# Hybrid cargo drone for unprepared strips

## Who needs it
Regional carriers supply villages, camps and field stations that have no proper runway. Helicopters cost too much per kilogram, and ordinary light transports need longer strips. We want a hybrid fixed-wing cargo aircraft that flies without a crew, with a place and controls for one pilot on ferry and test flights.

## What it must do
- Carry 1,000 kg. Crates are up to 0.9 m square and 1.0 m high.
- Offer a hold at least 3 m long, with standard cargo track of 25.4 mm pitch.
- Take off and land within 200 m on grass or gravel.
- Keep its propellers 0.7 m off the ground when level, with the landing gear fully compressed.
- Hold 800 kg of kerosene for long flights with less cargo.
- Have 200 kW of electric power at 600 V for take-off and landing: two minutes each, without charging in between. Our depots charge at 600 V.

## Limits
- Empty mass: 3,000 kg at most.
- Hangar: door 20 m wide and 5 m high, 15 m deep inside. Nothing folds or comes off to get in.
- Manoeuvre loads to CS-23, the code for small aeroplanes. Landings at 3 g.
- Stones, mud and rain are normal. The aircraft lives outdoors for weeks.

## Business
- Six aircraft a year.
- Middle price: well under a helicopter of the same payload, but not a throwaway drone.
- The maker is a light-metal aircraft shop. It cannot lay up or cure composites, and any dies must pay for themselves at six aircraft a year.

The designer's answer:

## What the strip and the code ask for

I design for 3,900 kg at take-off. CS-23 then gives 2.1 + 10,900/(3,900 + 4,536) = 3.4 g, or 130 kN of lift.

With about 46 m² of wing and a lift coefficient of 3, the aircraft flies at √(2 × 38,260/(1.225 × 46 × 3)) = 21 m/s. At 3 m/s² it reaches 1.1 times that speed in about 90 m. An ordinary flapped wing does not give a coefficient of 3, so the electric power must supply lift as well as thrust.

## Where 200 kW does most good

| Choice | Taken | Rejected, and why |
|---|---|---|
| Electric power | Eight 25 kW propellers ahead of a wing | Lift rotors: eight of 2 m need about 950 kW to hover, even ideally. One motor on the nose shaft blows no flaps |
| Number of propellers | Eight of 1.07 m | Four of 2.14 m cover the same span, but come within 0.35 m of the ground |
| Wings | Two, 17.3 m and 12.4 m | One of 19 m needs a 2.4 m chord. Its root moment is 309 kN m against 178 in the upper wing, and all its lift depends on the blowing |
| Tie between wings | Lower tips turned up and bolted to the upper wing | Struts and wires add drag and rigging |
| Wing roots | Plates from wing to wing | Spars ending on frames: a 130 x 4 mm frame section would see over 5,000 MPa |

At 22 m/s a disc of 0.90 m² absorbs 25 kW when 2 × 1.225 × 0.90 × (22 + v)² × v = 25,000. So v is 10.6 m/s, and the air leaves at about 43 m/s. The discs cover 77 % of the exposed lower wing, whose double-slotted flaps turn that air down. The upper wing has 63 % of the area and works without it. In cruise the small blades fold back, and an 820 kW turboprop pulls alone.

## Carrying the roots through

Less about 850 kg of wing, the net lift is 102 kN. The upper wing's share is 3.75 kN per metre. At the end of the root plate, 1.61 m out, that bends the wing with 3.75 × 7.0²/2 = 92 kN m, or 46 per spar if the skins make both spars share. The front I-section, 218 mm high with 80 x 8 caps, sees about 300 MPa, and the rear one, 184 mm high, about 370. 6061 yields at about 275, so I take 7075.

Each pair of spars meets on one 30 mm plate of 7075 through the fuselage. The upper front plate carries 62 kN m. At 182 mm deep and with windows it would see about 400 MPa, and 600 at 1.5 times the load, while 7075 plate this thick is guaranteed only about 530, with yield at 460. So it is solid and 190 mm deep, and sees about 340 and 515. The upper rear plate is only 148 mm deep: an equal share takes it to about 600 MPa, past yield, so it needs to be thicker. So does the lower rear plate, 106 mm deep, which carries about 24 kN m at 460 MPa. Two clusters of 16 mm reamed bolts, 0.8 m apart in the upper wing and 0.66 m in the lower, pass the moment on as a couple. The frames then take only lift.

## Legs that keep the propellers clear

A tail wheel keeps weight and a leg out from under the engine. Each main leg is a welded vee hinged at the keel, with an oil-and-gas strut up to two 18 mm beams through the belly. With two thirds of the weight on the wings, as CS-23 allows, a 3 g landing puts 45 kN on each wheel. The strut's load is highest with the leg fully spread: 45 × 1,490/1,000 = 67 kN. Beams of 12 mm would then reach about 500 MPa at their inner bolt holes, which is past 7075's yield. At 18 mm they see 500 × 12/18 = 330. The welded legs still need a load test.

## Torque at each axis

Surface torque is taken as 0.3 × pressure × area × chord at 45 m/s.

| Axis | Needs | Has |
|---|---|---|
| Nose propeller, 1,590 rpm | 4,900 N m | Engine with its own reduction gear and bearings |
| Small propellers, 3,500 rpm | 68 N m | 68, peak 90; direct drive, two 7205 bearings |
| Lower flap | 4.5 kN × 0.115 m = 515 N m | 12 kN × 0.078 m = 930 with the flap up, more as it lowers |
| Upper flap | about 480 N m | 12 kN × 0.076 m = 910 with the flap up, more as it lowers |
| Aileron | 200 N m | 280 near neutral, but 2.5 kN × 0.073 m = 180 at 25° up |
| Elevator | 680 N m | 6 kN × 0.114 m = 684 at 30° up, two motors |
| Rudder | 560 N m | 650 |

Above 45 m/s for the elevator and 48 for the rudder, the tail servos can no longer hold full travel, which also limits the tail's load. The ailerons lose the last of their upward travel from about 43 m/s. Their servos need 2.8 kN to keep it at 45, and how much travel the aircraft needs at higher speeds has to be worked out.

## What six aircraft a year allow

| Pieces | Material | Process |
|---|---|---|
| Skins, frames, most ribs | 5052-H32 sheet | Laser-cut, then rolled or bent |
| Corners, cowl, tips, tail shells | 5052-H32 | Stretch-formed over simple dies |
| Wing spars | 7075-T6 | Sawn from an extrusion, drilled |
| Wing beams | 7075-T6, 30 mm | Plasma-cut, root holes reamed in the spars' jig |
| Flap carriers | 7075-T6, 8 mm | Laser-cut, reamed |
| Floors, torque tubes | 6061-T6 | Laser-cut; sawn |
| Leg tubes, knuckles, axles | 42CrMo4 | Cut or turned, welded hot |
| Engine mount | S355 tube and plate | Sawn, laser-cut, welded |
| Windows | Acrylic, 4 mm | Laser-cut |

Between cowl and tail cone, the wide fuselage panels curve one way at most, so they need no die. The double curvature is gathered in the narrow corner panels. Sheet is bonded, with stainless rivets where brackets pull on it.

Engine, nose propeller, small blades, wheels, struts, actuators, motor cores, inverters, batteries and avionics are bought.

## Cables and fuel

Six batteries lie under the floor. Their 600 V cables go through one contactor box, then along the lower wing's leading edge and down into each nacelle. Flap and aileron looms run behind the rear spars. Fuel fills the upper wing between its spars, outside the cabin, and a hose on each side leads under the floor to the engine. A leak there could feed a battery fire, so each hose needs a drained metal sleeve and a shut-off valve at its tank. Where the sleeves drain and how the valves are wired has still to be worked out.

## Order of build and service

1. Bolt the wing beams to their frames and build the cabin. Its sides come on over the beams.
2. Join nose and tail, then fit the gear.
3. Build each wing from its lower skin up and close it with the top skin.
4. Slide the wings over the beams. The inner bolts go in from the cabin, the outer ones through the first hatch.
5. Add joiners, nacelles, tail, engine, equipment, floor and door.

For service, batteries lift out once the floor is up. Nacelle shells and cowl come off by screws.

## Against the brief

- **Payload 1,000 kg:** met within 3,900 kg, but a 2,650 kg aircraft then has only 250 kg of fuel. With 800 kg of fuel it carries 450 kg.
- **Hold:** met. Track 3.37 m, of 25.4 mm pitch; 1.25 m wide and 1.38 m high at the tightest frames.
- **Crates:** met. They fit the hold and the doorway of 1.08 x 1.11 m. At 70° the door's lower edge would hang about 0.7 m above the sill, in the way of a crate 1.0 m high, so its hinges open to 90°. Its stiffeners then hang 1.10 m above the sill. A 1.41 m prop from the loading kit locks into the cargo track at the doorway's rear edge and stands in the door's upper stiffener, while the hinges' stops keep the door from lifting off it. That leaves 0.98 m of width. Heavy crates must stand forward, under the wing. Balance with a spread load is to be worked out and tested.
- **200 m strip:** to be tested. The 90 m above is only the take-off run, at an assumed lift coefficient. The landing run has to be worked out.
- **Propeller clearance:** to be tested. The struts' full 220 mm stroke would leave just under 0.7 m even before the tyres flatten, so they are ordered with a stop at 138 mm, which is 8° of leg travel. The ground then lies 1,260 mm below the cabin's belly and the nose propeller's tip 450 mm, which leaves 810 mm. A drop test must show that 3 g still holds and the tyres give less than 0.1 m. If not, the legs must be longer.
- **Fuel:** met, 1,100 litres × 0.8 = 880 kg.
- **Electric power:** met, 8 × 25 kW at 600 V. Two runs use 13 of 27 kWh. A socket on the port side takes the depot's supply.
- **Empty mass:** not shown. My estimate of the pieces is about 2,705 kg against 3,000, which is 55 over the 2,650 kg budget. Thicker beams and spar caps, added actuators and hose sleeves come on top, and at full payload all of it comes off the fuel. The total has to be summed again, then weighed.
- **Hangar:** met. 17.3 m wide, 12.7 m long and 4.24 m high with a blade upright.
- **3.4 g and 3 g:** missed at 3.4 g, since the upper rear beam passes yield and the lower rear beam reaches it. At 3 g the strut beams stay well below it, and the welded legs are to be tested. The other sums above stay below yield. CS-23 also wants no break at 1.5 times the load. The upper rear beam then reaches about 900 MPa and the lower rear beam about 690. Plates of 60 and 50 mm would bring these two to about 450 and 410. The upper rear spar at 550, the upper front beam at 515 and the strut beams at 500 are too near breaking for loads shared by assumption. Caps of 10 mm and plates of 35 and 22 mm would bring them to about 470, 440 and 410. The thicker pieces move the frames or the spars, with the bolts, the tank's wall and the looms beside them, and that has to be worked out. Skin buckling, flutter and fatigue are not worked out. The weld of the elevator's horn needs its own load test.
- **Pilot's place:** met, with seat, stick, pedals and levers.
- **Flight without a crew:** open. Three flight computers, a data radio and a navigation unit are aboard, but their software has to be written and tested.
- **Stones and weather:** a plate guards the belly round the tail strut, and the sheet is painted. The engine's inlet in the chin still needs a stone separator. To be tested.
- **Six a year without composites:** met, since the shop lays up and cures none. Whether the forming dies pay for themselves is not costed.
- **Price:** not costed.

Two more trade-offs save mass. Rudder and ailerons have single-channel servos, and each flap has one actuator. One fault could then cost control: these servos need two channels like the elevator's, and each flap a second actuator able to hold it alone. Their looms have still to be worked out, and so has a mount on the lower flap, where a pylon's ribs stand in the way at the middle hinge.

## Beams and controls that bar the first flight

The model that follows doesn't have the thicker beams and spar caps, the stronger aileron servos, the second channels and flap actuators, or the fuel hoses' sleeves and valves. All of these hold up the first flight, and so do the missing sums for skin buckling and flutter, the load tests of the welds and the struts' drop test. The door's prop and the inlet's stone separator aren't in the model either, but they hold up only the loading and the use of gravel strips.

design.py (build123d, millimetres) builds the pieces and their assembly, and ends with product, the parts list, where each made piece names the folder of its shop programs. Part 1 of 7:

FILE: design.py
"""A hybrid cargo biplane with a turboprop in the nose and eight electric propellers that blow the lower wing.

Aircraft frame: x forward from the upper wing's leading edge, y to port, z up from the cabin's belly.
A line is a row of corners (u, v) or (u, v, radius). Handed pieces are drawn for the port side.
"""

import math
from collections import defaultdict, namedtuple
from contextlib import contextmanager
from functools import cache
from itertools import pairwise

from build123d import *



SKIN = 1.2
FLAP_SKIN = 0.8
LIGHT, MEDIUM, HEAVY = 1.5, 2.5, 4  # gauges of ribs, frames and brackets
BEND = 1.5  # inside radius of a flange, in thicknesses
BOND = 0.06  # glue line
TRIM = 0.12  # the trimmed edge of a formed shell stands back so far from its seam
LAP, LAP_BOND = 25, 0.15  # corner panels run this far under the flat ones
RIVET, RIVET_HOLE = 5, 5.1  # stainless, set wet with sealant
TAPPING, TAPPING_PILOT, TAPPING_CLEAR, PILOT_DEPTH = 4.8, 3.7, 5.4, 17
CLEAR = {3: 3.4, 5: 5.5, 6: 6.6, 8: 9, 10: 10.5, 12: 12.5, 14: 14.5, 16: 16.5, 20: 20.5}
PITCH = {3: 0.5, 5: 0.8, 6: 1, 8: 1.25, 10: 1.5, 12: 1.75, 14: 2, 16: 2, 20: 2.5}

# Fuselage lines along x: half width, belly, roof and corner radius
PLAN = ((-8020, 12), (-3900, 770, 9000), (350, 770, 2500), (3250, 370, 700), (3500, 240))
KEEL = ((-8020, 645), (-3500, 0, 14000), (500, 0, 2000), (3250, 520, 700), (3500, 660))
ROOF = ((-8020, 1145), (-1800, 2130, 6000), (200, 2130, 700), (1250, 1490, 300), (3250, 1280, 700), (3500, 1140))
CORNER = ((-8100, -3), (-7100, 120, 1500), (-3900, 240, 9000), (350, 240, 2500), (2350, 440, 3000), (3250, 360, 700), (3500, 232))
SECTIONS = {"cone": (-7960, -7128), "tail": (-7126, -3771), "cabin": (-3770, 50), "nose": (51, 1432), "cowl": (1434, 3500)}
THRUST_LINE, FAIRNESS = 900, 0.07  # a lofted skin keeps so near to these lines

# Frames from the nose back: x of the flat face, gauge, the way its flanges point, and their reach
FRAMES = (
    (1400, HEAVY, 1, 64), (850, LIGHT, 1, 26), (300, HEAVY, 1, 32), (0, HEAVY, 1, 80), (-310, HEAVY, 1, 32),
    (-650, LIGHT, -1, 26), (-990, HEAVY, -1, 32), (-1450, MEDIUM, -1, 26), (-1920, MEDIUM, -1, 26), (-2390, LIGHT, -1, 26),
    (-2860, MEDIUM, -1, 26), (-3300, LIGHT, -1, 26), (-3740, MEDIUM, -1, 58), (-4260, LIGHT, -1, 26), (-4780, LIGHT, -1, 26),
    (-5300, LIGHT, -1, 26), (-5950, HEAVY, -1, 32), (-6600, HEAVY, 1, 32), (-7100, HEAVY, -1, 58),
)
FRAME_X = {number: row[0] for number, row in enumerate(FRAMES, 1)}
FIREWALL, HOOP, GEAR_FRAME, STRUT_FRAME, FRONT_SPAR_FRAME, REAR_SPAR_FRAME, KEEL_FRAME, FIN_FRAME, STERN_FRAME = 1, 2, 3, 4, 5, 7, 17, 18, 19
FRAME_DEPTH, WING_FRAME_DEPTH, WING_FRAME_TOP, HOOP_TOP, HATCHWAY = 90, 130, 1740, 1110, (400, 560)
STRINGER, STRINGER_WALL = 20, 1.5  # square tube
CABIN_STRINGERS = dict(x=(-3730, -5), side=(350, 1540), flat=(-330, 330))
TAIL_STRINGERS = dict(x=(-6440, -3810), side=(760, 940), flat=(0,))
CORNER_SPLICES, CORNER_SPLICE = {"front": SECTIONS["cabin"][1], "rear": SECTIONS["cabin"][0]}, 88  # butt straps from section to section
FLOOR, FLOOR_GAUGE, FLOOR_HALF, FLOOR_SCREWS, FLOOR_END = 340, 4, 486, (-440, -150, 150, 440), 965
FLOOR_PANELS = {"cockpit": (2, 4), "front": (4, 7), "middle": (7, 9), "rear": (9, 11), "aft": (11, 12)}  # the first and last frames under each
FLOOR_JOINTS, FLOORED, FLOOR_FLANGE, JOINT_FLANGE = (4, 7, 9, 11), range(2, 13), 22, 52
TRACK_Y, TRACK_X, TRACK, TRACKED = 505, (-3335, 35), (34, 18, 4), range(4, 13)  # width, height and base
INTERCOSTALS, INTERCOSTAL_Y, INTERCOSTAL_RIVETS = (8, 9), 491, 6  # behind these frames, webs tie the tracks to the belly
WINDOWS, WINDOW_Z, WINDOW = (-1200, -1700), 1285, (250, 350)
COCKPIT_WINDOW = ((560, 1130, 40), (1080, 1130, 30), (560, 1560, 30))
WINDSCREEN_X, WINDSCREEN = 770, ((-400, -400, 60), (400, -290, 60), (400, 290, 60), (-400, 400, 60))
GLASS, GLASS_LAP = 4, 16
DOOR_X, DOOR_Z, DOOR_LAP, DOOR_GAUGE, DOOR_OPEN = (-3240, -2160), (385, 1500), 18, 2, 90  # aft of the flaps
DOOR_HINGES, DOOR_HINGE_Z, LATCH_Z = (-3070, -2330), 1530, 440
COOLER_SLOT, COOLER_X, INLET = (110, 420), 1790, ((2030, -130, 15), (2500, -20, 15), (2500, 20, 15), (2030, 130, 15))
COWL_STRAPS, COWL_STRAP, COWL_ROW = {"rear": (1480, 1810), "front": (2150, 3020)}, 44, 12  # along the cowl's seam, either side of the exhaust
ROOT_COVER = dict(x=(-490, 170), lap=(10, 22), flange=(-335, 25), reach=(320, 150))  # from the belly's corner to the lower wing
STRUT_GUARD, TAIL_VENT = (-7060, -6300), (-6390, 680, 70)  # the plate round the tail strut; x, z and diameter
INTAKE_X, INTAKE_Z, COOLER_SNOUT = 2005, 505, (300, 90)  # the chin of the cowl is the engine's air duct

# Wings. The section is (distance behind the leading edge, height over the flat underside), from the cove round the nose
SECTION = ((1130, 146), (1130, 0), (190, 0), (80, 12), (18, 31), (-4, 63), (28, 112), (90, 155), (190, 196), (340, 226), (560, 230), (820, 207), (1080, 165), (1260, 123))
CHORD, NOSE_HEIGHT, COVE_RADIUS, DIHEDRAL = 1680, 62, 12, 4.5
CHORD_ANGLE = math.degrees(math.atan(NOSE_HEIGHT / CHORD))
Wing = namedtuple("Wing", "name x z scale incidence root tip ribs nose_ribs root_bolts")
UPPER = Wing("Upper", 0, 1843, 1, 5, 610, 8145, (*range(1145, 4700, 505), 5170, 5690, 6195, 6700, 7060, 7710), tuple(range(1650, 7800, 1010)), ((665, 715, 765), (1480, 1530, 1580)))
LOWER = Wing("Lower", -170, 65, 0.8, 5 - CHORD_ANGLE, 670, 6205, (1040, *range(1615, 5700, 1150)), tuple(range(1615, 5700, 1150)), ((700, 738), (1350, 1400)))
SPAR_WEB, SPAR_CAPS = 4, {"inner": (80, 8), "outer": (60, 6), "whole": (60, 6)}  # of the upper wing's two lengths, and the lower wing's one
# One beam for each pair of spars runs through the fuselage and on into both wings, between the spar caps
BEAM_GAUGE, BEAM_FRAME_BOLTS, BEAM_WINDOW, ROOT_BOLT, ROOT_HOLE = 30, (440, 540), (30, 380), 16, 16.05
SPLICE, SPLICE_BOLTS, SPLICE_GAUGE, SPLICE_BOLT = 5985, tuple((u, v) for u in (-165, -35, 35, 165) for v in (-45, 45)), 8, 12
TANK_RIBS, TANK_RIB, FUEL_X, DRAIN = (1040, 5655), 6, -790, (-880, 1085)  # the two sealed boxes hold 1,100 litres
SKIN_SEAM = UPPER.ribs[9] - 14  # the outer wing's skins butt against the inner ones at a rib
HATCHES = {"Upper": (-600, (1400, 2410, 3420, 4430, 5425, 7330)), "Lower": (-480, (1330,))}  # x and spans
HATCH, HATCH_LAP, HATCH_RING, HATCH_GASKET, HATCH_SCREWS = (220, 400), 22, 6, 1, 8
HATCH_CORNER, HATCH_CORNER_AT = (65, 130, 25), (210, 1140)  # angles beside the lower wing's hatch: legs and width; their offset and span
FILLER, FILLER_D, FILLER_FLAT = (-706, 5400), 76, (10, 110)
SLAT = ((-60, 4), (-140, 28), (-140, 80), (-70, 150), (30, 205), (130, 228))
SLAT_GAUGE, SLAT_BRACKET, SLAT_SPAN, SLAT_BRACKETS = 1.5, 10, (860, 8120), tuple(range(1130, 8000, 1120))
TIP_SPAN, TIP_RISE, TIP_PLATE, TIP_PLUG = 495, 70, 4, 20
GLOVE = dict(span=(700, 1560), lead=(420, 8), nose=170, height=58, half=50)
JOINER_BEND, JOINER_START, JOINER_PLATE, JOINER_RIB = 450, 10, 8, 1000
JOINER_NOSE = ((-20, 0), (520, -10, 2000), (2100, -260))
JOINER_TAIL = ((-20, -1350), (600, -930, 1500), (2100, -650))
JOINER_TUBE = dict(d=50, wall=3, x=-410, inset=22)
JOINER_BASE_SCREWS, JOINER_TOP_SCREWS = ((-200, 10), (-300, 85), (-560, 85), (-700, 15)), ((-290, -95), (-290, 60), (-540, -95), (-540, 60))

# Flaps and ailerons, in the wing's underside frame. An element is (x, z, droop) of its nose's lower corner
FLAP_SECTION = ((1, 0), (0.05, 0), (-0.005, 0.06), (0.025, 0.135), (0.13, 0.18), (0.32, 0.185), (0.6, 0.122))
Surface = namedtuple("Surface", "name wing chord elements stations hinge horn anchor tube driven travel")
UPPER_FLAP = Surface("Upper flap", UPPER, 410, ((-1268, 16, 8), (-1672, -94, 9)), (860, 2880, 4900), (-1410, -270), (-1318, -150), -745, 40, (0,), (-10, 30))
LOWER_FLAP = Surface("Lower flap", LOWER, 310, ((-1010, 0, 14), (-1308, -114, 14)), (820, 3470, 6120), (-1100, -235), (-1060, -130), -500, 30, (0,), (-15, 45))
AILERON = Surface("Aileron", UPPER, 410, ((-1270, 18, 3),), (4940, 5730, 6520, 7310, 8100), (-1310, -45), (-1235, 75), None, 40, (3,), (-25, 15))
TUBE_AT, TUBE_WALL, CARRIER, CARRIER_BAR = (0.26, 0.088), 2, 8, 34
CHEEK_GAP, NARROW_GAP, CHEEK_FOOT, ANCHOR_DROP = 60, 8.6, 22, 45
CHEEK_FEET = {"Upper flap": (-1110, -715), "Lower flap drive": (-885, -470), "Lower flap": (-885, -730), "Aileron": (-1112, -1020), "Actuator": (-35, 35)}
CHEEK_RIVETS = {"Upper flap": (-1096, -870, -760, -729), "Lower flap drive": (-871, -700, -512, -484), "Lower flap": (-871, -844, -750), "Aileron": (-1098, -1066, -1034), "Actuator": (-21, 21)}
RIB_CAP, CREST_GAP = 16, 3  # a cap of this depth carries the top skin; the rib's own edge stands back
# Over each foot of a cheek or pylon, inside the wing, lies the flange of a rib: wing, gauge, gap between the pair and whether it stands behind the rear spar
BACKING = {"Upper flap": (UPPER, MEDIUM, CHEEK_GAP, False), "Lower flap drive": (LOWER, HEAVY, CHEEK_GAP, False), "Lower flap": (LOWER, HEAVY, CHEEK_GAP, True), "Aileron": (UPPER, HEAVY, 22, True), "Pylon": (LOWER, HEAVY, 50, False)}
HANDED_RIBS = ("Lower flap drive", "Aileron")  # to leave room for the root bolts or the servo's rod
PIVOT, PIVOT_THREAD, PIVOT_PLAY, HUB_D = 12, 10, 0.4, 16
ACTUATOR = dict(d=52, case=330, rod=20, reach=400)
AILERON_SERVO = dict(z=26, reach=615, way=60)  # its trunnion on the front spar, its rod, and the height at which that leaves the wing
ACTUATOR_SOCKETS = {"Flap actuator": ((170, 0, -1),), "Servo": ((120, 0, 1),), "Elevator servo": ((150, 1, 0), (150, -1, 0))}  # along the case, and the way out

# Nacelles, in the lower wing's frame; their lines are measured from the motor's axis
NACELLES, NACELLE_Z, MOTOR_X, NACELLE_RADIUS = (2290, 3440, 4590, 5740), -150, 420, 118
NACELLE_FRONT = ((330, NACELLE_RADIUS, 600), (520, NACELLE_RADIUS, 500), (615, 108))
NACELLE_PLAN = ((-720, 24), (-330, 72, 2500), (20, 86, 1500), *NACELLE_FRONT)
NACELLE_KEEL = ((-720, -92), (-250, 62, 1200), (60, 94, 1000), *NACELLE_FRONT)
NACELLE_TOP = ((-720, 190), (-330, 268, 600), (-130, 268, 200), (70, 156, 300), *NACELLE_FRONT)
PYLON_GAP, PYLON_FOOT, PYLON_RIVETS, PYLON_HALF_HEIGHT, NACELLE_CABLE_X = BACKING["Pylon"][2], (-430, -205), (-416, -390, -268, -242), 92, -125
CLIP_X, CLIP_Z, CLIP_GAUGE = (-215, -135), NACELLE_Z + 62, 12  # a block on each pylon takes the shell's screws
INVERTER, INVERTER_X, INVERTER_SCREWS = (220, 130), 250, {1: (330, -30), -1: (170, 40)}
# The 25 kW motor along its shaft, from the back of its end shield
STATOR_D, AIR_GAP_D, STACK, HOUSING_D, HOUSING_FLANGE = 170, 120, (50, 140), 182, (214, 22)
SHIELD, MOTOR_SCREWS, MOTOR_LEADS = 8, tuple((u, v) for u in (-79, 79) for v in (-56, 56)), (-68, 0, 16)
# It runs for a minute or two at a time. Air comes in through the spinner, passes these holes and the inverter, and leaves by the nacelle's tail
MOTOR_VENTS, VENT_CIRCLE, VENT_D = (0, 60, 75, 105, 120), 198, 12
MOTOR_BEARING, MOTOR_BEARINGS, RESOLVER = (25, 52, 15), (24, 168), (20, 64, 12)  # 7205 bearings
ROTOR_PRESS, KEY_PRESS = 0.03, 0.02  # the rotor holds twenty times the peak torque; the key is tight in the shaft
ROTOR_SEAT, HUB_SEAT, HUB_Z, SHAFT_END, KEY, HUB_KEYWAY = 40, 22, (217, 253), 275, (6, 22), 13.8
FOLD_RADIUS, FOLD_ANGLE, FORK, HUB_WIDTH, BLADE_EYE, FOLD_PIN = 105, 80, 22, 50, 14, 10
SMALL_BLADE = ((40, 22, 22, 0), (90, 50, 16, 24), (160, 70, 11, 22), (260, 66, 8, 16), (360, 48, 5, 12), (430, 22, 3, 10))  # reach, chord, thickness, twist
SMALL_SPINNER = ((106, 200), (101, 235), (93, 268), (80, 300), (63, 331), (42, 360), (14, 388))
PARK_ANGLE, PARK_OPENING = 35, 4  # where the inverters stop the small propellers, and how far their blades then stand open

# Tail. Each surface has its hinge line along its own y, and x forward of it
Tail = namedtuple("Tail", "name span root blend lead front half trail start ribs hinges moving_ribs")
TAILPLANE = Tail("Tailplane", 3090, (140, 270, 370), 78, (1070, 785), (635, 635), (70, 42), (715, 415), 200, (480, 985, 1700, 2415), (930, 2360), (204, 900, 1650, 2330, 3088))
FIN = Tail("Fin", 2280, (-30, 60, 160), 82, (1400, 490), (660, 355), (70, 42), (870, 810), 15, (480, 1155, 1600, 2015), (1100, 1960), (350, 1070, 1930, 2278))
ELEVATOR_HINGE, RUDDER_HINGE, FIN_LEAN = (-7235, 1070), (-7238, 1290), 7
REAR_SPAR, SHROUD, BOX_FALL, TAIL_TIP, TORQUE_TUBE, TAIL_BUSH = 135, 60, 14, 300, 40, (46, 15)
DOUBLER = {"Tailplane": (8, 1650), "Fin": (10, 1550)}  # gauge and reach of the plates inside the spars; the fin's run on down their frames as posts
DOUBLER_RIVETS, POST_BEND, HINGE_SCREW, DRIVE_RIB = (330, 700, 1400), 60, 13, 8
POSTS = {FIN_FRAME: (55, 35, (1335, 1255, 1175)), STERN_FRAME: (34, 17, (1255, 1205, 1155))}  # half width, and the bolts' y and z
STERN_HOLE, FIN_HAND_HOLE, SERVO_PLATE = (0, 720, 170), ((-7010, -6850), 38), (110, (810, 1100), 8)
RUDDER_HEEL = (190, 335)  # its lower edge rises from so far behind the hinge to this height, clear of the raised elevator
TAILPLANE_BOLTS, TAIL_BOLT, ELEVATOR_HORN, RUDDER_SERVO, RUDDER_PINS = (-85, 85), 12, 130, (20, 195), (20, 48)
ELEVATOR_STOCK = (TORQUE_TUBE, 4, 2 * (TAILPLANE.hinges[-1] + 40))  # diameter, wall and length
RUDDER_STOCK = (TORQUE_TUBE, 5, FIN.hinges[-1] + 40 - RUDDER_SERVO[1] - 6)

# Landing gear
LEG_HINGE, KNUCKLE, LEG_TRAVEL = (50, -50), (1180, -1060), 8
KNUCKLE_X, AXLE_X, KNUCKLE_FACE, LEG_FACE, LEG_EYE, LEG_TUBE = (205, 365), 285, 45, 60, (52, 32, 42), (60, 5)
LEG_BUSH, LEG_SHIM = 26, 2.6  # the eyes are reamed in line after welding, and the shims peeled to leave 0.4 of play
GEAR_LUG, GEAR_LUG_BOLTS, GEAR_BOLT, GEAR_PIVOT, AXLE_SOCKET = 12, ((-52, 60), (52, 60)), 16, 20, (25, 32)
STRUT_TOP, STRUT_FOOT, STRUT_PLATE, BALL_REACH = (1040, 115), (1165, -920), 18, 22
STRUT_BEAM_Z, STRUT_BEAM_BOLTS = (78, 222), tuple((y, z) for y in (440, 590) for z in (112, 188))  # two beams through the belly, one each side of their frame
MAIN_TYRE, WHEEL_Z, WHEEL_BEARING, WHEEL_SPAN = (800, 260, 330), 185, (50, 90, 21.75), (95, 275)  # 30210 bearings
CALIPER_SCREWS, TORQUE_PLATE, BRAKE_DISC = ((150, -30), (150, 30)), (12, 10), (140, 33, 43)
WHEEL_SEAL, AXLE_PIN = (62, 10), (5, 20)  # bore and width; diameter, and place beyond the outer bearing
TAIL_TYRE, TAIL_AXLE, SWIVEL_X = (450, 190, 200), (-6750, -30), -6520
TAIL_STRUT = dict(d=76, piston=55, z=(400, 800), pads=(520, 760), half=45, stroke=90, screws=38)
CROWN_Z, CROWN, FORK_GAUGE, FORK_GAP = 225, (170, 20), 8, 204

# Nose engine and propeller
ENGINE = ((125, 2230), (135, 2330), (200, 2400), (205, 2560), (240, 2600), (240, 2860), (268, 2880), (268, 3120), (150, 3300), (54, 3400), (54, 3488))  # radius and x
MOUNT_X, MOUNT_RING, MOUNT_NODES, MOUNT_FEET, MOUNT_TUBE = 2730, (275, 385, 10), 330, (350, 240), (30, 2.5)
LONGERON, LONGERON_ENDS, MOUNT_BOLT, FIRE_SEAL = 20, (880, 1160), 12, (0.8, 488)  # behind the feet, from belly to roof; gauge and bore
ISOLATOR, FOOT_PLATE, FIREWALL_GAUGE = (70, 30), (110, 10), 0.6
EXHAUST_D, EXHAUST_WALL, EXHAUST_RISE, EXHAUST_PATH = 254, 1.5, 5, ((2229, 0), (2130, 0), (1980, 150), (1980, 830))
EXHAUST_FLANGE, EXHAUST_SCREWS = (320, 5), ((145, 0), (0, 145), (-145, 0), (0, -145))
PROPELLER_X, FLANGE_X, FLANGE_BOLTS, SPINNER = 3680, 3520, 140, (228, 630)
NOSE_BLADE = ((200, 90, 90, 50), (330, 130, 66, 46), (520, 215, 40, 38), (760, 240, 27, 29), (1000, 220, 18, 22), (1220, 160, 11, 18), (1350, 80, 6, 16))
BLADE_CLOCK, BLADE_PITCH = -20, (-35, 65)

# Equipment
BATTERY_X, BATTERY_Y, STARTER_X, AVIONICS_X, TRAY_HALF = (-485, -815, -1215), 250, -2160, -1700, 486
BATTERY, STARTER_BATTERY, CHARGER, CASE_FOOT = (220, 470, 230), (220, 320, 200), (220, 150, 120), 6
GROUND_SOCKET = (-1690, 470, 50)  # x, z and diameter, on the port side
AVIONICS = {  # size, and places on their tray
    "Contactor box": ((300, 260, 120), ((0, 0),)),
    "Flight computer": ((260, 80, 140), ((0, -190), (0, -280), (0, -370))),
    "Data radio": ((200, 90, 70), ((0, 190),)),
    "Navigation unit": ((200, 100, 100), ((0, 305),)),
}
CONSOLE_X, CONSOLE, CONSOLE_HEIGHT, SEAT_X, DISPLAY, STOP_Y = 760, (250, 780), 700, 330, (190, 330, 60), 230
SEAT_STAND = (380, 480, 170)  # it puts the pilot's eye 9 degrees over the cowl
CONTROLS = {  # size, place on the console or the floor, the levers' places on it, and their travel
    "Side stick": ((200, 100, 70), (CONSOLE_X, -280), ((-60, 0),), 15),
    "Power quadrant": ((200, 100, 70), (CONSOLE_X, 320), ((-60, -30), (-60, 0), (-60, 30)), 25),
    "Pedal unit": ((160, 320, 60), (880, 0), ((0, -110), (0, 110)), 15),
}
LEVER_HUB = (14, 12, 8)  # radius, width, and depth under the top of its case
COOLER, COOLER_SCREWS, ANTENNA_X, BOOM_RUN, BOARD_Y = (450, 400, 120), ((-120, 430), (120, 430)), -700, 800, 420
POWER_WAY, LOOM_WAY, FUEL_WAY, BRAKE_LEAD, SERVO_LEAD = (180, 282, 60), (40, 292, 50), (540, 290, 24), (200, 150), 110  # cable ways
TIP_WAY, LAMP, BEACON_X = (-1040, 55, 40), (-600, 92), 275
BOARD, BOARD_HOLES, BOARD_STANDOFF = (100, 70, 1.6), tuple((u, v) for u in (-45, 45) for v in (-30, 30)), 8


# Lines, outlines and sheet

UP = Vector(0, 0, 1)
QUADRANTS = (1, 1), (-1, 1), (-1, -1), (1, -1)
ON_FLOOR = (Align.CENTER, Align.CENTER, Align.MIN)


def sin(degrees):
    return math.sin(math.radians(degrees))


def cos(degrees):
    return math.cos(math.radians(degrees))


def tan(degrees):
    return math.tan(math.radians(degrees))


def heading(du, dv):
    return math.degrees(math.atan2(dv, du))


def between(pair, part):
    return pair[0] + (pair[1] - pair[0]) * part


def steps(first, last, pitch):
    count = max(math.ceil(abs(last - first) / pitch), 1)
    return [between((first, last), k / count) for k in range(count + 1)]


def turn_of(into, out):
    return math.atan2(into.cross(out).Z, into.dot(out))


@cache
def legs(line):
    """The straights and arcs of a line, as (start, end, centre)."""
    points = [Vector(corner[:2]) for corner in line]
    start, found = points[0], []
    for a, b, c, corner in zip(points, points[1:], points[2:], line[1:]):
        into, out, radius = (b - a).normalized(), (c - b).normalized(), sum(corner[2:])
        turn = turn_of(into, out)
        reach = radius * abs(math.tan(turn / 2))
        found.append((start, b - into * reach, None))
        start = b + out * reach
        found.append((b - into * reach, start, b - into * reach + UP.cross(into) * math.copysign(radius, turn)))
    return [leg for leg in (*found, (start, points[-1], None)) if (leg[1] - leg[0]).length > 1e-4]


@cache
def beside(line, distance):
    """The same line, so far to its left."""
    points = [Vector(corner[:2]) for corner in line]
    ways = [(b - a).normalized() for a, b in zip(points, points[1:])]
    moved = []
    for corner, point, into, out in zip(line, points, ways[:1] + ways, ways + ways[-1:]):
        point += UP.cross(into + out) * (distance / (1 + into.dot(out)))
        radius = sum(corner[2:])
        moved.append((point.X, point.Y, radius and radius - distance * math.copysign(1, turn_of(into, out))))
    return tuple(moved)


@cache
def level(line, u):
    """The height at u of a line that runs toward +u."""
    start, end, centre = next((leg for leg in legs(line) if u <= leg[1].X), legs(line)[-1])
    if centre is None:
        return between((start.Y, end.Y), (u - start.X) / (end.X - start.X))
    return centre.Y + math.copysign(math.sqrt((start - centre).length ** 2 - (u - centre.X) ** 2), start.Y - centre.Y)


def stations(lines, first, last, sag, longest=math.inf):
    """Places along u between which no line strays from its chord by more than sag."""
    arcs = [(start.X, end.X, math.sqrt(8 * sag * (start - centre).length)) for line in lines for start, end, centre in legs(line) if centre is not None]
    found = [first]
    while (u := min([last, found[-1] + longest, *(max(found[-1] + pitch, start) for start, end, pitch in arcs if end > found[-1])])) < last - 5:
        found.append(u)
    return [*found, last]


def stretch(line, first, last):
    """The part of a line between two values of u."""
    corners = [(first, level(line, first))]
    for start, end, centre in legs(line):
        if centre is not None and start.X < last and end.X > first:
            a, b = (Vector(u, level(line, u)) - centre for u in (max(start.X, first), min(end.X, last)))
            corner = centre + (a + b) / (1 + a.dot(b) / a.length**2)
            corners.append((corner.X, corner.Y, a.length))
    return (*corners, (last, level(line, last)))


def faired(points, flats=()):
    """Each corner gets the largest whole radius that leaves a short flat between the bends. flats: (corner, length) for a longer one after it."""
    spots, corners, flats = [Vector(point) for point in points], [], dict(flats)
    for k, (point, a, b, c) in enumerate(zip(points[1:], spots, spots[1:], spots[2:])):
        reach = min((b - a).length - flats.get(k, 2), (c - b).length - flats.get(k + 1, 2)) / 2
        corners.append((*point, math.floor(reach / abs(math.tan(turn_of(b - a, c - b) / 2)))))
    return (points[0], *corners, points[-1])


def pitched(line, angle):
    return tuple((u * cos(angle) - v * sin(angle), u * sin(angle) + v * cos(angle), *radius) for u, v, *radius in line)


def outline(corners):
    """The sketch inside a closed row of corners."""
    ring = (corners[-1], *corners, corners[0])
    pieces = legs(tuple(ring))
    first = 1 if (pieces[0][0] - Vector(ring[0][:2])).length < 1e-6 and pieces[0][2] is None else 0
    with BuildSketch() as sketch:
        with BuildLine():
            for k, (start, end, centre) in enumerate(pieces[first:], first):
                if centre is not None:
                    ThreePointArc(start, centre + ((start + end) / 2 - centre).normalized() * (start - centre).length, end)
                else:
                    Line(start, pieces[first][0] if k == len(pieces) - 1 else end)
        make_face()
    return sketch.sketch


@cache
def band(line, near, far):
    """The sketch between two distances to the left of a line."""
    return outline(beside(line, near) + beside(line, far)[::-1])


def four_corners(u, v, radius=0):
    return (u[0], v[0], radius), (u[1], v[0], radius), (u[1], v[1], radius), (u[0], v[1], radius)


def oblong(u, v, radius=0):
    return outline(four_corners(u, v, radius))


def around(centre, size):
    return centre - size / 2, centre + size / 2


def truss(bars, width, pads=(), holes=(), limit=None):
    """A sketch of round-ended bars between pairs of points, joined to some pads, less holes (u, v, diameter)."""
    with BuildSketch() as sketch:
        for a, b in bars:
            with Locations((Vector(a) + Vector(b)) / 2):
                SlotCenterToCenter(math.dist(a, b), width, rotation=heading(b[0] - a[0], b[1] - a[1]))
        if limit:
            add(limit, mode=Mode.INTERSECT)
        for pad in pads:
            add(pad)
        for u, v, diameter in holes:
            with Locations((u, v)):
                Circle(diameter / 2, mode=Mode.SUBTRACT)
    return sketch.sketch


def pierced(blank, holes=(), windows=()):
    """A sketch less round holes (u, v, diameter) and other windows."""
    with BuildSketch() as sketch:
        add(blank)
        if cuts := [*windows, *(disc(diameter, (u, v)) for u, v, diameter in holes)]:
            add(cuts, mode=Mode.SUBTRACT)
    return sketch.sketch


@cache
def disc(diameter, at=(0, 0), other=None):
    with BuildSketch() as sketch:
        with Locations(at):
            Ellipse(diameter / 2, other / 2) if other else Circle(diameter / 2)
    return sketch.sketch


def spot(at, way):
    """A place whose z looks along a way."""
    return Plane(at, z_dir=way).location


def mirrored(place):
    """The same place on the starboard side."""
    plane, flip = Plane(place), lambda v: (v.X, -v.Y, v.Z)
    return Plane(flip(plane.origin), x_dir=flip(plane.x_dir), z_dir=flip(plane.z_dir)).location


def along(place, *points):
    return [tuple((place * Pos(point)).position) for point in points]


def both_sides(places):
    return [*places, *map(mirrored, places)]


def across(y):
    """The plane of x and z at a place along the span; it looks toward -y."""
    return Plane.XZ.offset(-y)


def setback(gauge):
    """From a web's edge to the outer face of its flange."""
    return gauge * (1 + BEND)


def flange(plane, gauge, start, end, leg, angle, inside=None):
    """A bend and its leg, along an edge of a web."""
    a, b = plane.from_local_coords(start), plane.from_local_coords(end)
    along, radius = (b - a).normalized(), (inside or BEND * gauge) + gauge * (angle > 0)
    reach = radius * abs(tan(angle / 2))
    underside = ((0, 0), (reach, 0, radius), (reach + (reach + leg) * cos(angle), (reach + leg) * sin(angle)))
    return prism(band(underside, 0, gauge), Plane(b, x_dir=along.cross(plane.z_dir), z_dir=-along), 0, (b - a).length)


def plate(web, gauge, plane=Plane.XY, flanges=(), holes=()):
    """A sheet piece. flanges: (start, end, leg, angle) along the web's edge, with the web on the left; holes: (place, diameter) in them."""
    with BuildPart() as sheet:
        extrude(plane * web, amount=gauge, dir=plane.z_dir)
        if flanges:
            add([flange(plane, gauge, *row) for row in flanges])
        if holes:
            add([punch(place, diameter, 2 * gauge + 6) for place, diameter in holes], mode=Mode.SUBTRACT)
    return sheet.part


def flat(web, gauge):
    """A flat piece that stands in the plane of x and z, so that it serves on either side."""
    return plate(web, gauge, across(gauge / 2))


def profile(section, span, holes=(), windows=(), depth=20):
    """A length of one section along y, less holes (place, diameter) and windows (placed sketches)."""
    with BuildPart() as length:
        extrude(across(span[0]) * section, amount=span[1] - span[0], dir=(0, 1, 0))
        if cuts := [place * disc(diameter) for place, diameter in holes] + list(windows):
            extrude([face for cut in cuts for face in cut.faces()], amount=depth / 2, both=True, mode=Mode.SUBTRACT)
    return length.part


def turned(corners, holes=()):
    """A round piece about z from its half section (radius, z), less holes (u, v, diameter, first z, last z)."""
    with BuildPart() as piece:
        revolve(Plane.XZ * outline(corners), Axis.Z)
        for u, v, diameter, first, last in holes:
            with Locations((u, v, first)):
                Cylinder(diameter / 2, last - first, align=ON_FLOOR, mode=Mode.SUBTRACT)
    return piece.part


def ring(bore, outside, length, start=0, edge=0):
    with BuildPart() as piece:
        extrude(Plane.XY.offset(start) * pierced(disc(outside), [(0, 0, bore)]), amount=length, dir=UP)
        if edge:
            chamfer(piece.edges().filter_by(GeomType.CIRCLE), edge)
    return piece.part


def tube(diameter, wall, length, mitres=(0, 0)):
    """A tube along z from 0, its ends mitred about y."""
    with BuildPart() as piece:
        extrude(Plane.XY.offset(-diameter) * pierced(disc(diameter), [(0, 0, diameter - 2 * wall)]), amount=length + 2 * diameter)
        for z, mitre, way in zip((0, length), mitres, (1, -1)):
            split(bisect_by=Plane((0, 0, z), z_dir=Vector(-sin(mitre), 0, cos(mitre)) * way))
    return piece.part


def starboard(port):
    with BuildPart() as twin:
        mirror(port, about=Plane.XZ)
    return twin.part


# Skins that curve both ways. A form is (point, stations, runs): point(u, v) lies on the outside, each station u
# is a flat section, and each run is a row of v that gives a straight, or the ends and middles of a chain of arcs.


def section(form, u, depth):
    """The runs of points at a station, so deep under the outside."""
    point, _, runs = form
    first, middle, last = (point(u, v) for v in (runs[0][0], between((runs[0][0], runs[-1][-1]), 0.5), runs[-1][-1]))
    square = (middle - first).cross(last - middle).normalized()

    def sunk(v):
        tangent = point(u, v + 1e-4) - point(u, v - 1e-4)
        inward, normal = square.cross(tangent).normalized(), (point(u + 0.5, v) - point(u - 0.5, v)).cross(tangent).normalized()
        return point(u, v) + inward * (depth / abs(inward.dot(normal)))

    return [[sunk(v) for v in run] for run in runs]


def halves(first, last, count):
    """A run of so many arcs: their ends and middles."""
    return [between((first, last), k / (2 * count)) for k in range(2 * count + 1)]


def arches(runs):
    """The straights and three-point arcs once round a section."""
    edges = []
    for run, following in zip(runs, runs[1:] + runs[:1]):
        edges += [Edge.make_line(*run)] if len(run) == 2 else [Edge.make_three_point_arc(*run[k : k + 3]) for k in range(0, len(run) - 2, 2)]
        if (run[-1] - following[0]).length > 1e-4:
            edges.append(Edge.make_line(run[-1], following[0]))
    return edges


def conic(edge):
    """Control points and weights of a straight or an arc. Scaled by its chord, the weights make a true cone of a tapered strake."""
    start, shoulder, end = (edge @ part for part in (0, 0.5, 1))
    middle, chord = (start + end) / 2, (end - start).length
    if edge.geom_type == GeomType.LINE:
        return [start, end], [100 / chord] * 2
    weight = math.cos(2 * math.atan(2 * (shoulder - middle).length / chord))
    return [start, shoulder + (shoulder - middle) / weight, end], [100 / chord, 100 * weight / chord, 100 / chord]


def lofted(sections):
    """Conic lofting, as for any aircraft's skin: one strake from each arch to its fellow at the next station."""
    rings = [[(edge, *conic(edge)) for edge in arches(runs)] for runs in sections]
    faces = [Face(Wire([edge for edge, *_ in ring])) for ring in (rings[0], rings[-1])]
    for near, far in pairwise(rings):
        for (edge, points, weights), (_, fellows, their_weights) in zip(near, far):
            shift = fellows[0] - points[0]
            parallel = all((fellow - point - shift).length < 1e-7 for point, fellow in zip(points, fellows))
            faces.append(Face.extrude(edge, shift) if parallel else Face.make_bezier_surface([points, fellows], [weights, their_weights]))
    return Solid(Shell(faces))


def backward(runs):
    return [run[::-1] for run in runs[::-1]]


def shell(form, depth=0, cuts=(), keep=()):
    """One thickness of skin on a form, less some solids, on the upper side of some planes."""
    with BuildPart() as skin:
        add(lofted([section(form, u, depth) + backward(section(form, u, depth + SKIN)) for u in form[1]]))
        for plane in keep:
            split(bisect_by=plane)
        if cuts:
            add(cuts, mode=Mode.SUBTRACT)
    return skin.part


def former(forms, u, depth, plane):
    """The sketch that two half forms enclose at a station, so deep under their outside."""
    top, bottom = ([[Vector(*tuple(plane.to_local_coords(p))[:2]) for p in run] for run in section(form, u, depth)] for form in forms)
    with BuildSketch() as sketch:
        add(Face(Wire(arches(top + backward(bottom)))))
    return sketch.sketch


def prism(sketch, plane, first, last):
    with BuildPart() as solid:
        extrude(plane.offset(first) * sketch, amount=last - first, dir=plane.z_dir)
    return solid.part


def punch(place, diameter, depth=20):
    return prism(disc(diameter), Plane(place), -depth / 2, depth / 2)


def less(piece, cuts):
    with BuildPart() as part:
        add(piece)
        add(cuts, mode=Mode.SUBTRACT)
    return part.part


def blind_thread(place, size, depth):
    """The room of a tapped hole and of its drill, along a place's z."""
    core, tapped_to = (size - PITCH[size]) / 2, depth + 2 * PITCH[size]
    drilled_to = tapped_to + 2 * PITCH[size] + 0.3 * size
    return place * turned(((0, -1), (size / 2, -1), (size / 2, tapped_to), (core, tapped_to), (core, drilled_to), (0, drilled_to + core / tan(59))))


def socket(at, way, cable):
    """The keyed collar that takes a cable's plug."""
    return prism(pierced(disc(cable + 8), [(0, 0, cable + 3)], [oblong((cable / 2, cable / 2 + 2.5), (-1, 1))]), Plane(at, z_dir=way), -2, 9)


# Wing geometry that the fuselage has to know


def wing_place(wing):
    return Pos(wing.x, 0, wing.z) * Rot(DIHEDRAL, 0, 0)


def underside(wing):
    """The frame of the flat underside, in the wing's own."""
    return Rot(0, -wing.incidence, 0)


def chord_frame(wing, span):
    return underside(wing) * Pos(0, span, NOSE_HEIGHT * wing.scale) * Rot(0, -CHORD_ANGLE, 0)


@cache
def wing_line(wing):
    """The outside of a wing: down the cove, forward, round the nose and back along the top."""
    line = faired(tuple((-behind * wing.scale, height * wing.scale) for behind, height in SECTION), [FILLER_FLAT] * (wing is UPPER))
    return pitched((line[0], (*line[1][:2], COVE_RADIUS), *line[2:]), wing.incidence)


@cache
def wing_room(wing, x):
    """Bottom and top of the room inside the skins."""
    line = beside(wing_line(wing), SKIN + BOND)
    return level((line[1][:2], *line[2:5], line[5][:2]), x), level((*line[:5:-1], line[5][:2]), x)


def wing_outline(wing, gap):
    return outline(beside(wing_line(wing), -gap))


@cache
def wing_root(wing, gap):
    """The room that a wing takes where it enters the fuselage."""
    cove, *line, shroud = beside(wing_line(wing), -gap)
    corners = (*line, (shroud[0] - gap, shroud[1]), (shroud[0] - gap, shroud[1] - 8), (cove[0], shroud[1] - 8))
    return prism(outline(corners), Plane(wing_place(wing) * Plane.XZ.location), -1000, -wing.root + 30)


def spar_x(wing, rear):
    """The middle of a spar's web: a beam lies between it and its frame."""
    reach = BEAM_GAUGE + SPAR_WEB / 2
    return (FRAME_X[REAR_SPAR_FRAME] + reach if rear else FRAME_X[FRONT_SPAR_FRAME] - reach) - wing.x


def spar_middle(wing, rear):
    return sum(wing_room(wing, spar_x(wing, rear))) / 2


def beam_holes(wing, rear):
    """Where a wing's beam is bolted to its frame, as y and z."""
    return [tuple((wing_place(wing) * Pos(0, span, spar_middle(wing, rear))).position)[1:] for span in BEAM_FRAME_BOLTS]


# Fuselage frames


def inner_lines():
    return {"side": beside(PLAN, -SKIN - BOND), "belly": beside(KEEL, SKIN + BOND), "roof": beside(ROOF, -SKIN - BOND)}


def flat_half(x):
    return level(PLAN, x) - level(CORNER, x)


def side_limits(x):
    return level(KEEL, x) + level(CORNER, x), level(ROOF, x) - level(CORNER, x)


def remaining(first, last, gaps):
    """The stretches between two ends that some gaps leave."""
    marks = [first, *(min(max(mark, first), last) for gap in sorted(gaps) for mark in gap), last]
    return [(a, b) for a, b in zip(marks[::2], marks[1::2]) if b - a > 30]


def stringers_at(x):
    return next((rows for rows in (CABIN_STRINGERS, TAIL_STRINGERS) if rows["x"][0] < x < rows["x"][1]), dict(side=(), flat=()))


def cover_screws(number):
    """Screws of the cowl and the tail cone, in the flanges of the first and last frames: on the side, the belly and the roof."""
    x, _, way, reach = FRAMES[number - 1]
    x += way * (reach - 15)
    low, high = side_limits(x)
    slope = lambda line: (level(line, x + 1) - level(line, x - 1)) / 2
    side = [spot((x, level(PLAN, x), between((low, high), part)), (-slope(PLAN), 1, 0)) for part in ((0.15, 0.5, 0.85) if way > 0 else (0.15, 0.65))]
    if number == STERN_FRAME:
        return side
    y = 0.6 * flat_half(x)
    return [*side, spot((x, y, level(KEEL, x)), (slope(KEEL), 0, -1)), spot((x, y, level(ROOF, x)), (-slope(ROOF), 0, 1))]


def floor_line(number, across_flange=FLOOR_FLANGE / 2):
    """The x of a line along a frame's floor flange."""
    x, gauge, way, _ = FRAMES[number - 1]
    return x + way * (setback(gauge) + across_flange)


def floor_ends(name):
    """Two panels meet in the middle of a wide flange."""
    first, last = FLOOR_PANELS[name]
    return floor_line(last, JOINT_FLANGE / 2) + 0.5, floor_line(first, JOINT_FLANGE / 2) - 0.5 if first in FLOOR_JOINTS else FLOOR_END


def floor_screws(name, number):
    lines = [floor_line(number, part * JOINT_FLANGE) for part in (0.25, 0.75)] if number in FLOOR_JOINTS else [floor_line(number)]
    ys = FLOOR_SCREWS if number in FLOOR_PANELS[name] and number != HOOP else FLOOR_SCREWS[::3]
    return [Pos(x, y, FLOOR + FLOOR_GAUGE) for x in lines if floor_ends(name)[0] < x < floor_ends(name)[1] for y in ys]


def under_floor(name):
    return range(FLOOR_PANELS[name][0], FLOOR_PANELS[name][1] + 1)


def intercostal_bay():
    return FRAME_X[INTERCOSTALS[0]] - MEDIUM - FRAME_X[INTERCOSTALS[1]]


def intercostal_rivets():
    return [between(around(0, intercostal_bay() - 170), k / (INTERCOSTAL_RIVETS - 1)) for k in range(INTERCOSTAL_RIVETS)]


def intercostal_x(number):
    """Its middle, behind a frame."""
    return FRAME_X[number] - MEDIUM - intercostal_bay() / 2


def track_rivets():
    """The x of each rivet of a cargo track, and the gauge that it goes into."""
    into_frames = [(floor_line(number), FRAMES[number - 1][1]) for number in TRACKED]
    return into_frames + [(intercostal_x(number) + u, MEDIUM) for number in INTERCOSTALS for u in intercostal_rivets()]


def keel_bolts(number):
    """Through the end flanges of the tail wheel's two keel plates, as y and z."""
    return [(side * (TAIL_STRUT["half"] + 27), z) for z in ((540, 750) if number == FIN_FRAME else (415,)) for side in (1, -1)]


def post_bolts(number):
    _, y, heights = POSTS[number]
    return [(side * y, z) for z in heights for side in (1, -1)]


def elevator_anchor():
    return Pos(FRAME_X[FIN_FRAME], 0, ELEVATOR_HINGE[1] - ELEVATOR_HORN) * Rot(0, 90, 0)


def frame_holes(number):
    """Bolt holes and cable ways in a frame's web, as (y, z, diameter)."""
    pairs = lambda points, diameter: [(side * y, z, diameter) for y, z in points for side in (1, -1)]
    holes = []
    if number in (FRONT_SPAR_FRAME, REAR_SPAR_FRAME):
        holes += pairs([point for wing in (UPPER, LOWER) for point in beam_holes(wing, number == REAR_SPAR_FRAME)], CLEAR[ROOT_BOLT])
    if number in (GEAR_FRAME, FRONT_SPAR_FRAME):
        holes += [(y, z, CLEAR[GEAR_BOLT]) for y, z in GEAR_LUG_BOLTS]
    if number == STRUT_FRAME:
        holes += pairs(STRUT_BEAM_BOLTS, CLEAR[GEAR_BOLT])
    if number == FIREWALL:
        holes += pairs([(MOUNT_FEET[1], THRUST_LINE + way * MOUNT_FEET[0]) for way in (1, -1)], CLEAR[MOUNT_BOLT]) + [(y, z, CLEAR[8]) for y, z in COOLER_SCREWS]
    elif number in POSTS:
        holes += [(y, z, CLEAR[TAIL_BOLT]) for y, z in post_bolts(number)] + [(y, ELEVATOR_HINGE[1], CLEAR[TAIL_BOLT]) for y in TAILPLANE_BOLTS]
    elif number in FLOORED:
        holes += [hole for *at, diameter in (POWER_WAY, LOOM_WAY, FUEL_WAY) for hole in pairs([at], diameter)]
        holes += [(y, 150, 140) for y in range(-380, 381, 190) if number > REAR_SPAR_FRAME]
    if number in (KEEL_FRAME, FIN_FRAME):
        holes += [(y, z, CLEAR[TAIL_BOLT]) for y, z in keel_bolts(number)]
    if number == FIN_FRAME:
        holes += pairs([(150, 700), (170, 940)], 70)
        holes += [(*tuple((elevator_anchor() * place).position)[1:], RIVET_HOLE) for place in cheek_rivets("Actuator")]
    if number == STERN_FRAME:
        holes += [(0, ELEVATOR_HINGE[1] - ELEVATOR_HORN + 5, 90), STERN_HOLE]
    return holes


def frame(number):
    """A ring with flanges that lie on the flat panels, notched for stringers, wing roots and the door."""
    x, gauge, way, reach = FRAMES[number - 1]
    back, lines, rows, radius = setback(gauge), inner_lines(), stringers_at(x), level(CORNER, x)
    edge, angle = {}, {}
    for name, outward in (("side", 1), ("belly", -1), ("roof", 1)):
        near, far = level(lines[name], x + way * back), level(lines[name], x + way * reach)
        lean = heading(reach - back, outward * (far - near))
        edge[name], angle[name] = near - outward * back / cos(lean), 90 - lean
    half, bottom, top = edge["side"], edge["belly"], edge["roof"]
    deck = min(flat_half(x), flat_half(x + way * reach)) - LAP - 12
    low, high = max(side_limits(x)[0], side_limits(x + way * reach)[0]) + LAP + 12, min(side_limits(x)[1], side_limits(x + way * reach)[1]) - LAP - 12
    at_wing, floored = FRONT_SPAR_FRAME <= number <= REAR_SPAR_FRAME, number in FLOORED
    depth, notch = WING_FRAME_DEPTH if at_wing else FRAME_DEPTH, STRINGER + 10
    gaps = {"belly": [around(y, notch) for y in rows["flat"]], "roof": [around(y, notch) for y in rows["flat"]]}
    windows = [oblong(gap, z, 5) for gap in gaps["roof"] for z in ((bottom - 20, bottom - back + notch), (top + back - notch, top + 20))]
    for side in (1, -1):
        gaps[side] = [around(z, notch) for z in rows["side"]]
        windows += [oblong(sorted((side * (half + back - notch), side * (half + 20))), gap, 5) for gap in gaps[side]]
        if at_wing:
            for root, z in ((LOWER.root - 30, (-20, 315)), (UPPER.root - 30, (1790, 2200))):
                windows.append(oblong(sorted((side * root, side * 900)), z, 15))
                gaps[side].append((z[0] - 5, z[1] + 3))
        if DOOR_X[0] < x < DOOR_X[1] and side == way:
            gaps[side] = [(CABIN_STRINGERS["side"][0] - notch / 2, CABIN_STRINGERS["side"][1] + notch / 2)]
            windows.append(oblong(sorted((side * (half - 2 * depth), side * 900)), (DOOR_Z[0] - 25, CABIN_STRINGERS["side"][1])))
    if number == HOOP:
        windows.append(oblong((-900, 900), (HOOP_TOP, 2200)))
        high = HOOP_TOP
    if number == FRONT_SPAR_FRAME:
        gaps["belly"].append((-115, 115))
    if number in (HOOP, *POSTS):
        gaps["roof"] = [(-deck, deck)]
    if number == FIREWALL:
        windows.append(oblong(around(0, HATCHWAY[0]), around(THRUST_LINE, HATCHWAY[1]), 60))
    elif number not in POSTS:
        sill = FLOOR - back if floored else bottom + depth
        windows.append(oblong((depth - half, half - depth), (sill, WING_FRAME_TOP if at_wing else top - depth), 90 if floored else radius - 70))
    flanges = [((a, bottom), (b, bottom), "belly") for a, b in remaining(-deck, deck, gaps["belly"])]
    flanges += [((b, top), (a, top), "roof") for a, b in remaining(-deck, deck, gaps["roof"])]
    flanges += [((half, a), (half, b), "side") for a, b in remaining(low, high, gaps[1])]
    flanges += [((-half, b), (-half, a), "side") for a, b in remaining(low, high, gaps[-1])]
    flanges = [(start, end, (reach - back) / sin(angle[name]), angle[name]) for start, end, name in flanges]
    if floored:
        sill_half = TRACK_Y + TRACK[0] / 2 + 2 if number in TRACKED else FLOOR_HALF
        flanges.append(((sill_half, FLOOR - back), (-sill_half, FLOOR - back), JOINT_FLANGE if number in FLOOR_JOINTS else FLOOR_FLANGE, 90))
    pilots = [place * Pos(0, 0, -SKIN - gauge / 2) for place in both_sides(cover_screws(number))] if number in (FIREWALL, STERN_FRAME) else []
    pilots += [place * Pos(0, 0, -FLOOR_GAUGE) for name in FLOOR_PANELS if number in under_floor(name) for place in floor_screws(name, number)]
    rivets = [(Pos(floor_line(number), side * TRACK_Y, FLOOR), RIVET_HOLE) for side in (1, -1) if number in TRACKED]
    web = pierced(oblong((-half, half), (bottom, top), radius), [(way * y, z, diameter) for y, z, diameter in frame_holes(number)], windows)
    return plate(web, gauge, Plane((x, 0, 0), x_dir=(0, way, 0), z_dir=(way, 0, 0)), flanges, [(place, TAPPING_PILOT) for place in pilots] + rivets)


def make_intercostal():
    """About its middle, so that it serves on either side. The foot turns in, on the belly; the other flanges turn out."""
    back, leg = setback(MEDIUM), FLOOR_FLANGE
    end, low, high = intercostal_bay() / 2 - back, SKIN + BOND + back, FLOOR - back
    corners = ((28 - end, low), (end - 28, low), (end, 50), (end, 290), (end - 62, high), (62 - end, high), (-end, 290), (-end, 50))
    flanges = [(*corners[:2], leg, 90), (*corners[2:4], leg, -90), (*corners[4:6], leg, -90), (*corners[6:], leg, -90)]
    rivets = [(Pos(u, TRACK_Y, FLOOR), RIVET_HOLE) for u in intercostal_rivets()]
    return plate(pierced(outline(corners), [(0, 200, 80)]), MEDIUM, across(INTERCOSTAL_Y), flanges, rivets)


def longeron_threads():
    return [spot((FRAME_X[FIREWALL], 0, THRUST_LINE + way * MOUNT_FEET[0]), (-1, 0, 0)) for way in (1, -1)]


def longeron_blank():
    """A post behind two of the engine mount's feet, with arms that run aft on the belly and under the roof."""
    x, lines, (low, high), feet = FRAME_X[FIREWALL], inner_lines(), LONGERON_ENDS, MOUNT_FEET[0]
    skin = (*stretch(lines["belly"], low, x), *stretch(lines["roof"], high, x)[::-1])
    inside = ((high, level(lines["roof"], high) - 20), (x - 55, THRUST_LINE + 510, 60), (x - 95, THRUST_LINE + feet, 200), (x - 55, THRUST_LINE, 400), (x - 95, THRUST_LINE - feet, 200), (x - 50, 215, 80), (low, level(lines["belly"], low) + 16))
    return flat(outline(skin + inside), LONGERON)


def make_engine_longeron():
    return less(longeron_blank(), [blind_thread(place, MOUNT_BOLT, 2 * MOUNT_BOLT) for place in longeron_threads()])


def stringer_line(rows, name):
    """The middle of a stringer, in the plane of its panel's line."""
    return stretch(beside(inner_lines()[name], STRINGER / 2 * (1 if name == "belly" else -1)), *rows["x"])


def stringer(rows, name):
    line, plane = stringer_line(rows, name), Plane.XY if name == "side" else Plane.XZ
    with BuildPart() as piece:
        for half, mode in ((STRINGER / 2, Mode.ADD), (STRINGER / 2 - STRINGER_WALL, Mode.SUBTRACT)):
            extrude(plane * band(line, -half, half), amount=half, both=True, mode=mode)
    return piece.part


# Fuselage skins


def between_curves(name, limits):
    """The sketch between the two curves that limits(x) gives, along a section."""
    xs = steps(SECTIONS[name][0] - 5, SECTIONS[name][1] + 5, 60)
    with BuildSketch() as sketch:
        with BuildLine():
            low, high = (Spline([(x, limits(x)[upper]) for x in xs]) for upper in (0, 1))
            for end in (0, 1):
                Line(low @ end, high @ end)
        make_face()
    return sketch.sketch


def rolled(name, line, inward, plane, blank, seen_from, cuts):
    """A flat panel: one line of the fuselage, trimmed to a blank."""
    with BuildPart() as panel:
        extrude(plane * band(stretch(line, *SECTIONS[name]), 0, inward * SKIN), amount=2300, both=True)
        extrude(seen_from * blank, amount=2300, both=True, mode=Mode.INTERSECT)
        for cut in cuts:
            add(cut, mode=Mode.SUBTRACT)
    return panel.part


def side_panel(name, windows=(), cuts=()):
    return rolled(name, PLAN, -1, Plane.XY, pierced(between_curves(name, side_limits), windows=windows), Plane.XZ, cuts)


def deck_panel(name, line, windows=(), cuts=()):
    blank = pierced(between_curves(name, lambda x: (-flat_half(x), flat_half(x))), windows=windows)
    return rolled(name, line, 1 if line is KEEL else -1, Plane.XZ, blank, Plane.XY, cuts)


def window(x, grown=0):
    return oblong(around(x, WINDOW[0] + 2 * grown), around(WINDOW_Z, WINDOW[1] + 2 * grown), WINDOW[0] / 2 + grown - 10)


def grown(corners, by):
    """A closed, anticlockwise row of corners, so much larger all round."""
    return beside((corners[-1], *corners, corners[0]), -by)[1:-1]

def on_panel(line, x, outward):
    """The plane that touches the roof, the belly or the port side at x, looking out."""
    slope = (level(line, x + 1) - level(line, x - 1)) / 2
    if line is PLAN:
        return Plane((x, level(line, x), 0), x_dir=(1, slope, 0), z_dir=(slope * -outward, outward, 0))
    return Plane((x, 0, level(line, x)), x_dir=(1, 0, slope), z_dir=(-slope * outward, 0, outward))


def cockpit_window(by=0):
    """Its outline, and the plane of the side panel's inner face, looking in."""
    x = COCKPIT_WINDOW[0][0]
    return outline(grown(tuple((u - x, v, radius) for u, v, radius in COCKPIT_WINDOW), by)), on_panel(PLAN, x, -1).offset(SKIN)


def gear_lug_x(number):
    """Both lugs stand on the side of their frames that faces the other."""
    x = FRAME_X[number]
    return (x - GEAR_LUG, x) if number == GEAR_FRAME else (x + HEAVY, x + HEAVY + GEAR_LUG)


def gear_slot(number):
    return oblong(around(sum(gear_lug_x(number)) / 2, GEAR_LUG + 4), (-89, 89), 3)


def make_nose_belly():
    return deck_panel("nose", KEEL, [gear_slot(GEAR_FRAME), *(disc(16, (BRAKE_LEAD[0], side * BRAKE_LEAD[1])) for side in (1, -1))])


def make_cabin_belly():
    return deck_panel("cabin", KEEL, [gear_slot(FRONT_SPAR_FRAME)])


def tail_strut_hole(x, stretch=0):
    return oblong(around(x, TAIL_STRUT["d"] + 6 + stretch), around(0, 2 * TAIL_STRUT["half"] + 4), 4)


def make_tail_belly():
    return deck_panel("tail", KEEL, [tail_strut_hole(SWIVEL_X)])


def make_strut_guard():
    """It takes the stones that the tail wheel throws; its x is measured from the strut."""
    sides = [[(x - SWIVEL_X, side * (flat_half(x) - 5), 25) for x in STRUT_GUARD[::-side]] for side in (-1, 1)]
    return plate(pierced(outline(sides[0] + sides[1]), windows=[tail_strut_hole(0, 6)]), SKIN)


@cache
def make_root_cover_left():
    """A lap rolled to the corner panel, a flat that leaves it at a tangent, and a flange under the wing."""
    radius, (start, angle), (rear, front) = level(CORNER, 0) - SKIN, ROOT_COVER["lap"], ROOT_COVER["x"]
    centre, (last, leg), (long, short) = Vector(0, flat_half(0), level(CORNER, 0)), ROOT_COVER["flange"], ROOT_COVER["reach"]
    out = Vector(0, sin(angle), -cos(angle))
    plane, wing = Plane(centre + out * radius, x_dir=(-1, 0, 0), z_dir=out), Plane(wing_place(LOWER) * underside(LOWER)).offset(-BOND)
    fold = out.get_angle(-wing.z_dir)
    meets = lambda x: (wing.origin - plane.from_local_coords((-x, 0))).dot(wing.z_dir) / plane.y_dir.dot(wing.z_dir)
    edge = [(-x, meets(x) - (BEND + 1) * SKIN * tan(fold / 2)) for x in (rear, last)]
    first, second = (-x - way * 4 for x, way in zip(strut_beam_x(), (-1, 1)))
    web = outline(((-front, 0), (-rear, 0), *edge, (-last - 10, edge[1][1] - 5, 3), (first, long, 10), (first, short, 4), (second, short, 4), (second, long - 30, 10), (-front, short, 30)))
    lap = Plane(centre + Vector(rear, 0, 0) + out * (radius + SKIN / 2), x_dir=(1, 0, 0), z_dir=plane.y_dir) * oblong((0, front - rear), around(0, SKIN))
    with BuildPart() as cover:
        add(plate(web, SKIN, plane, [(*edge, leg, fold)]))
        revolve(lap, Axis(centre, (-1, 0, 0)), angle - start)
    return cover.part


def make_root_cover_right():
    return starboard(make_root_cover_left())
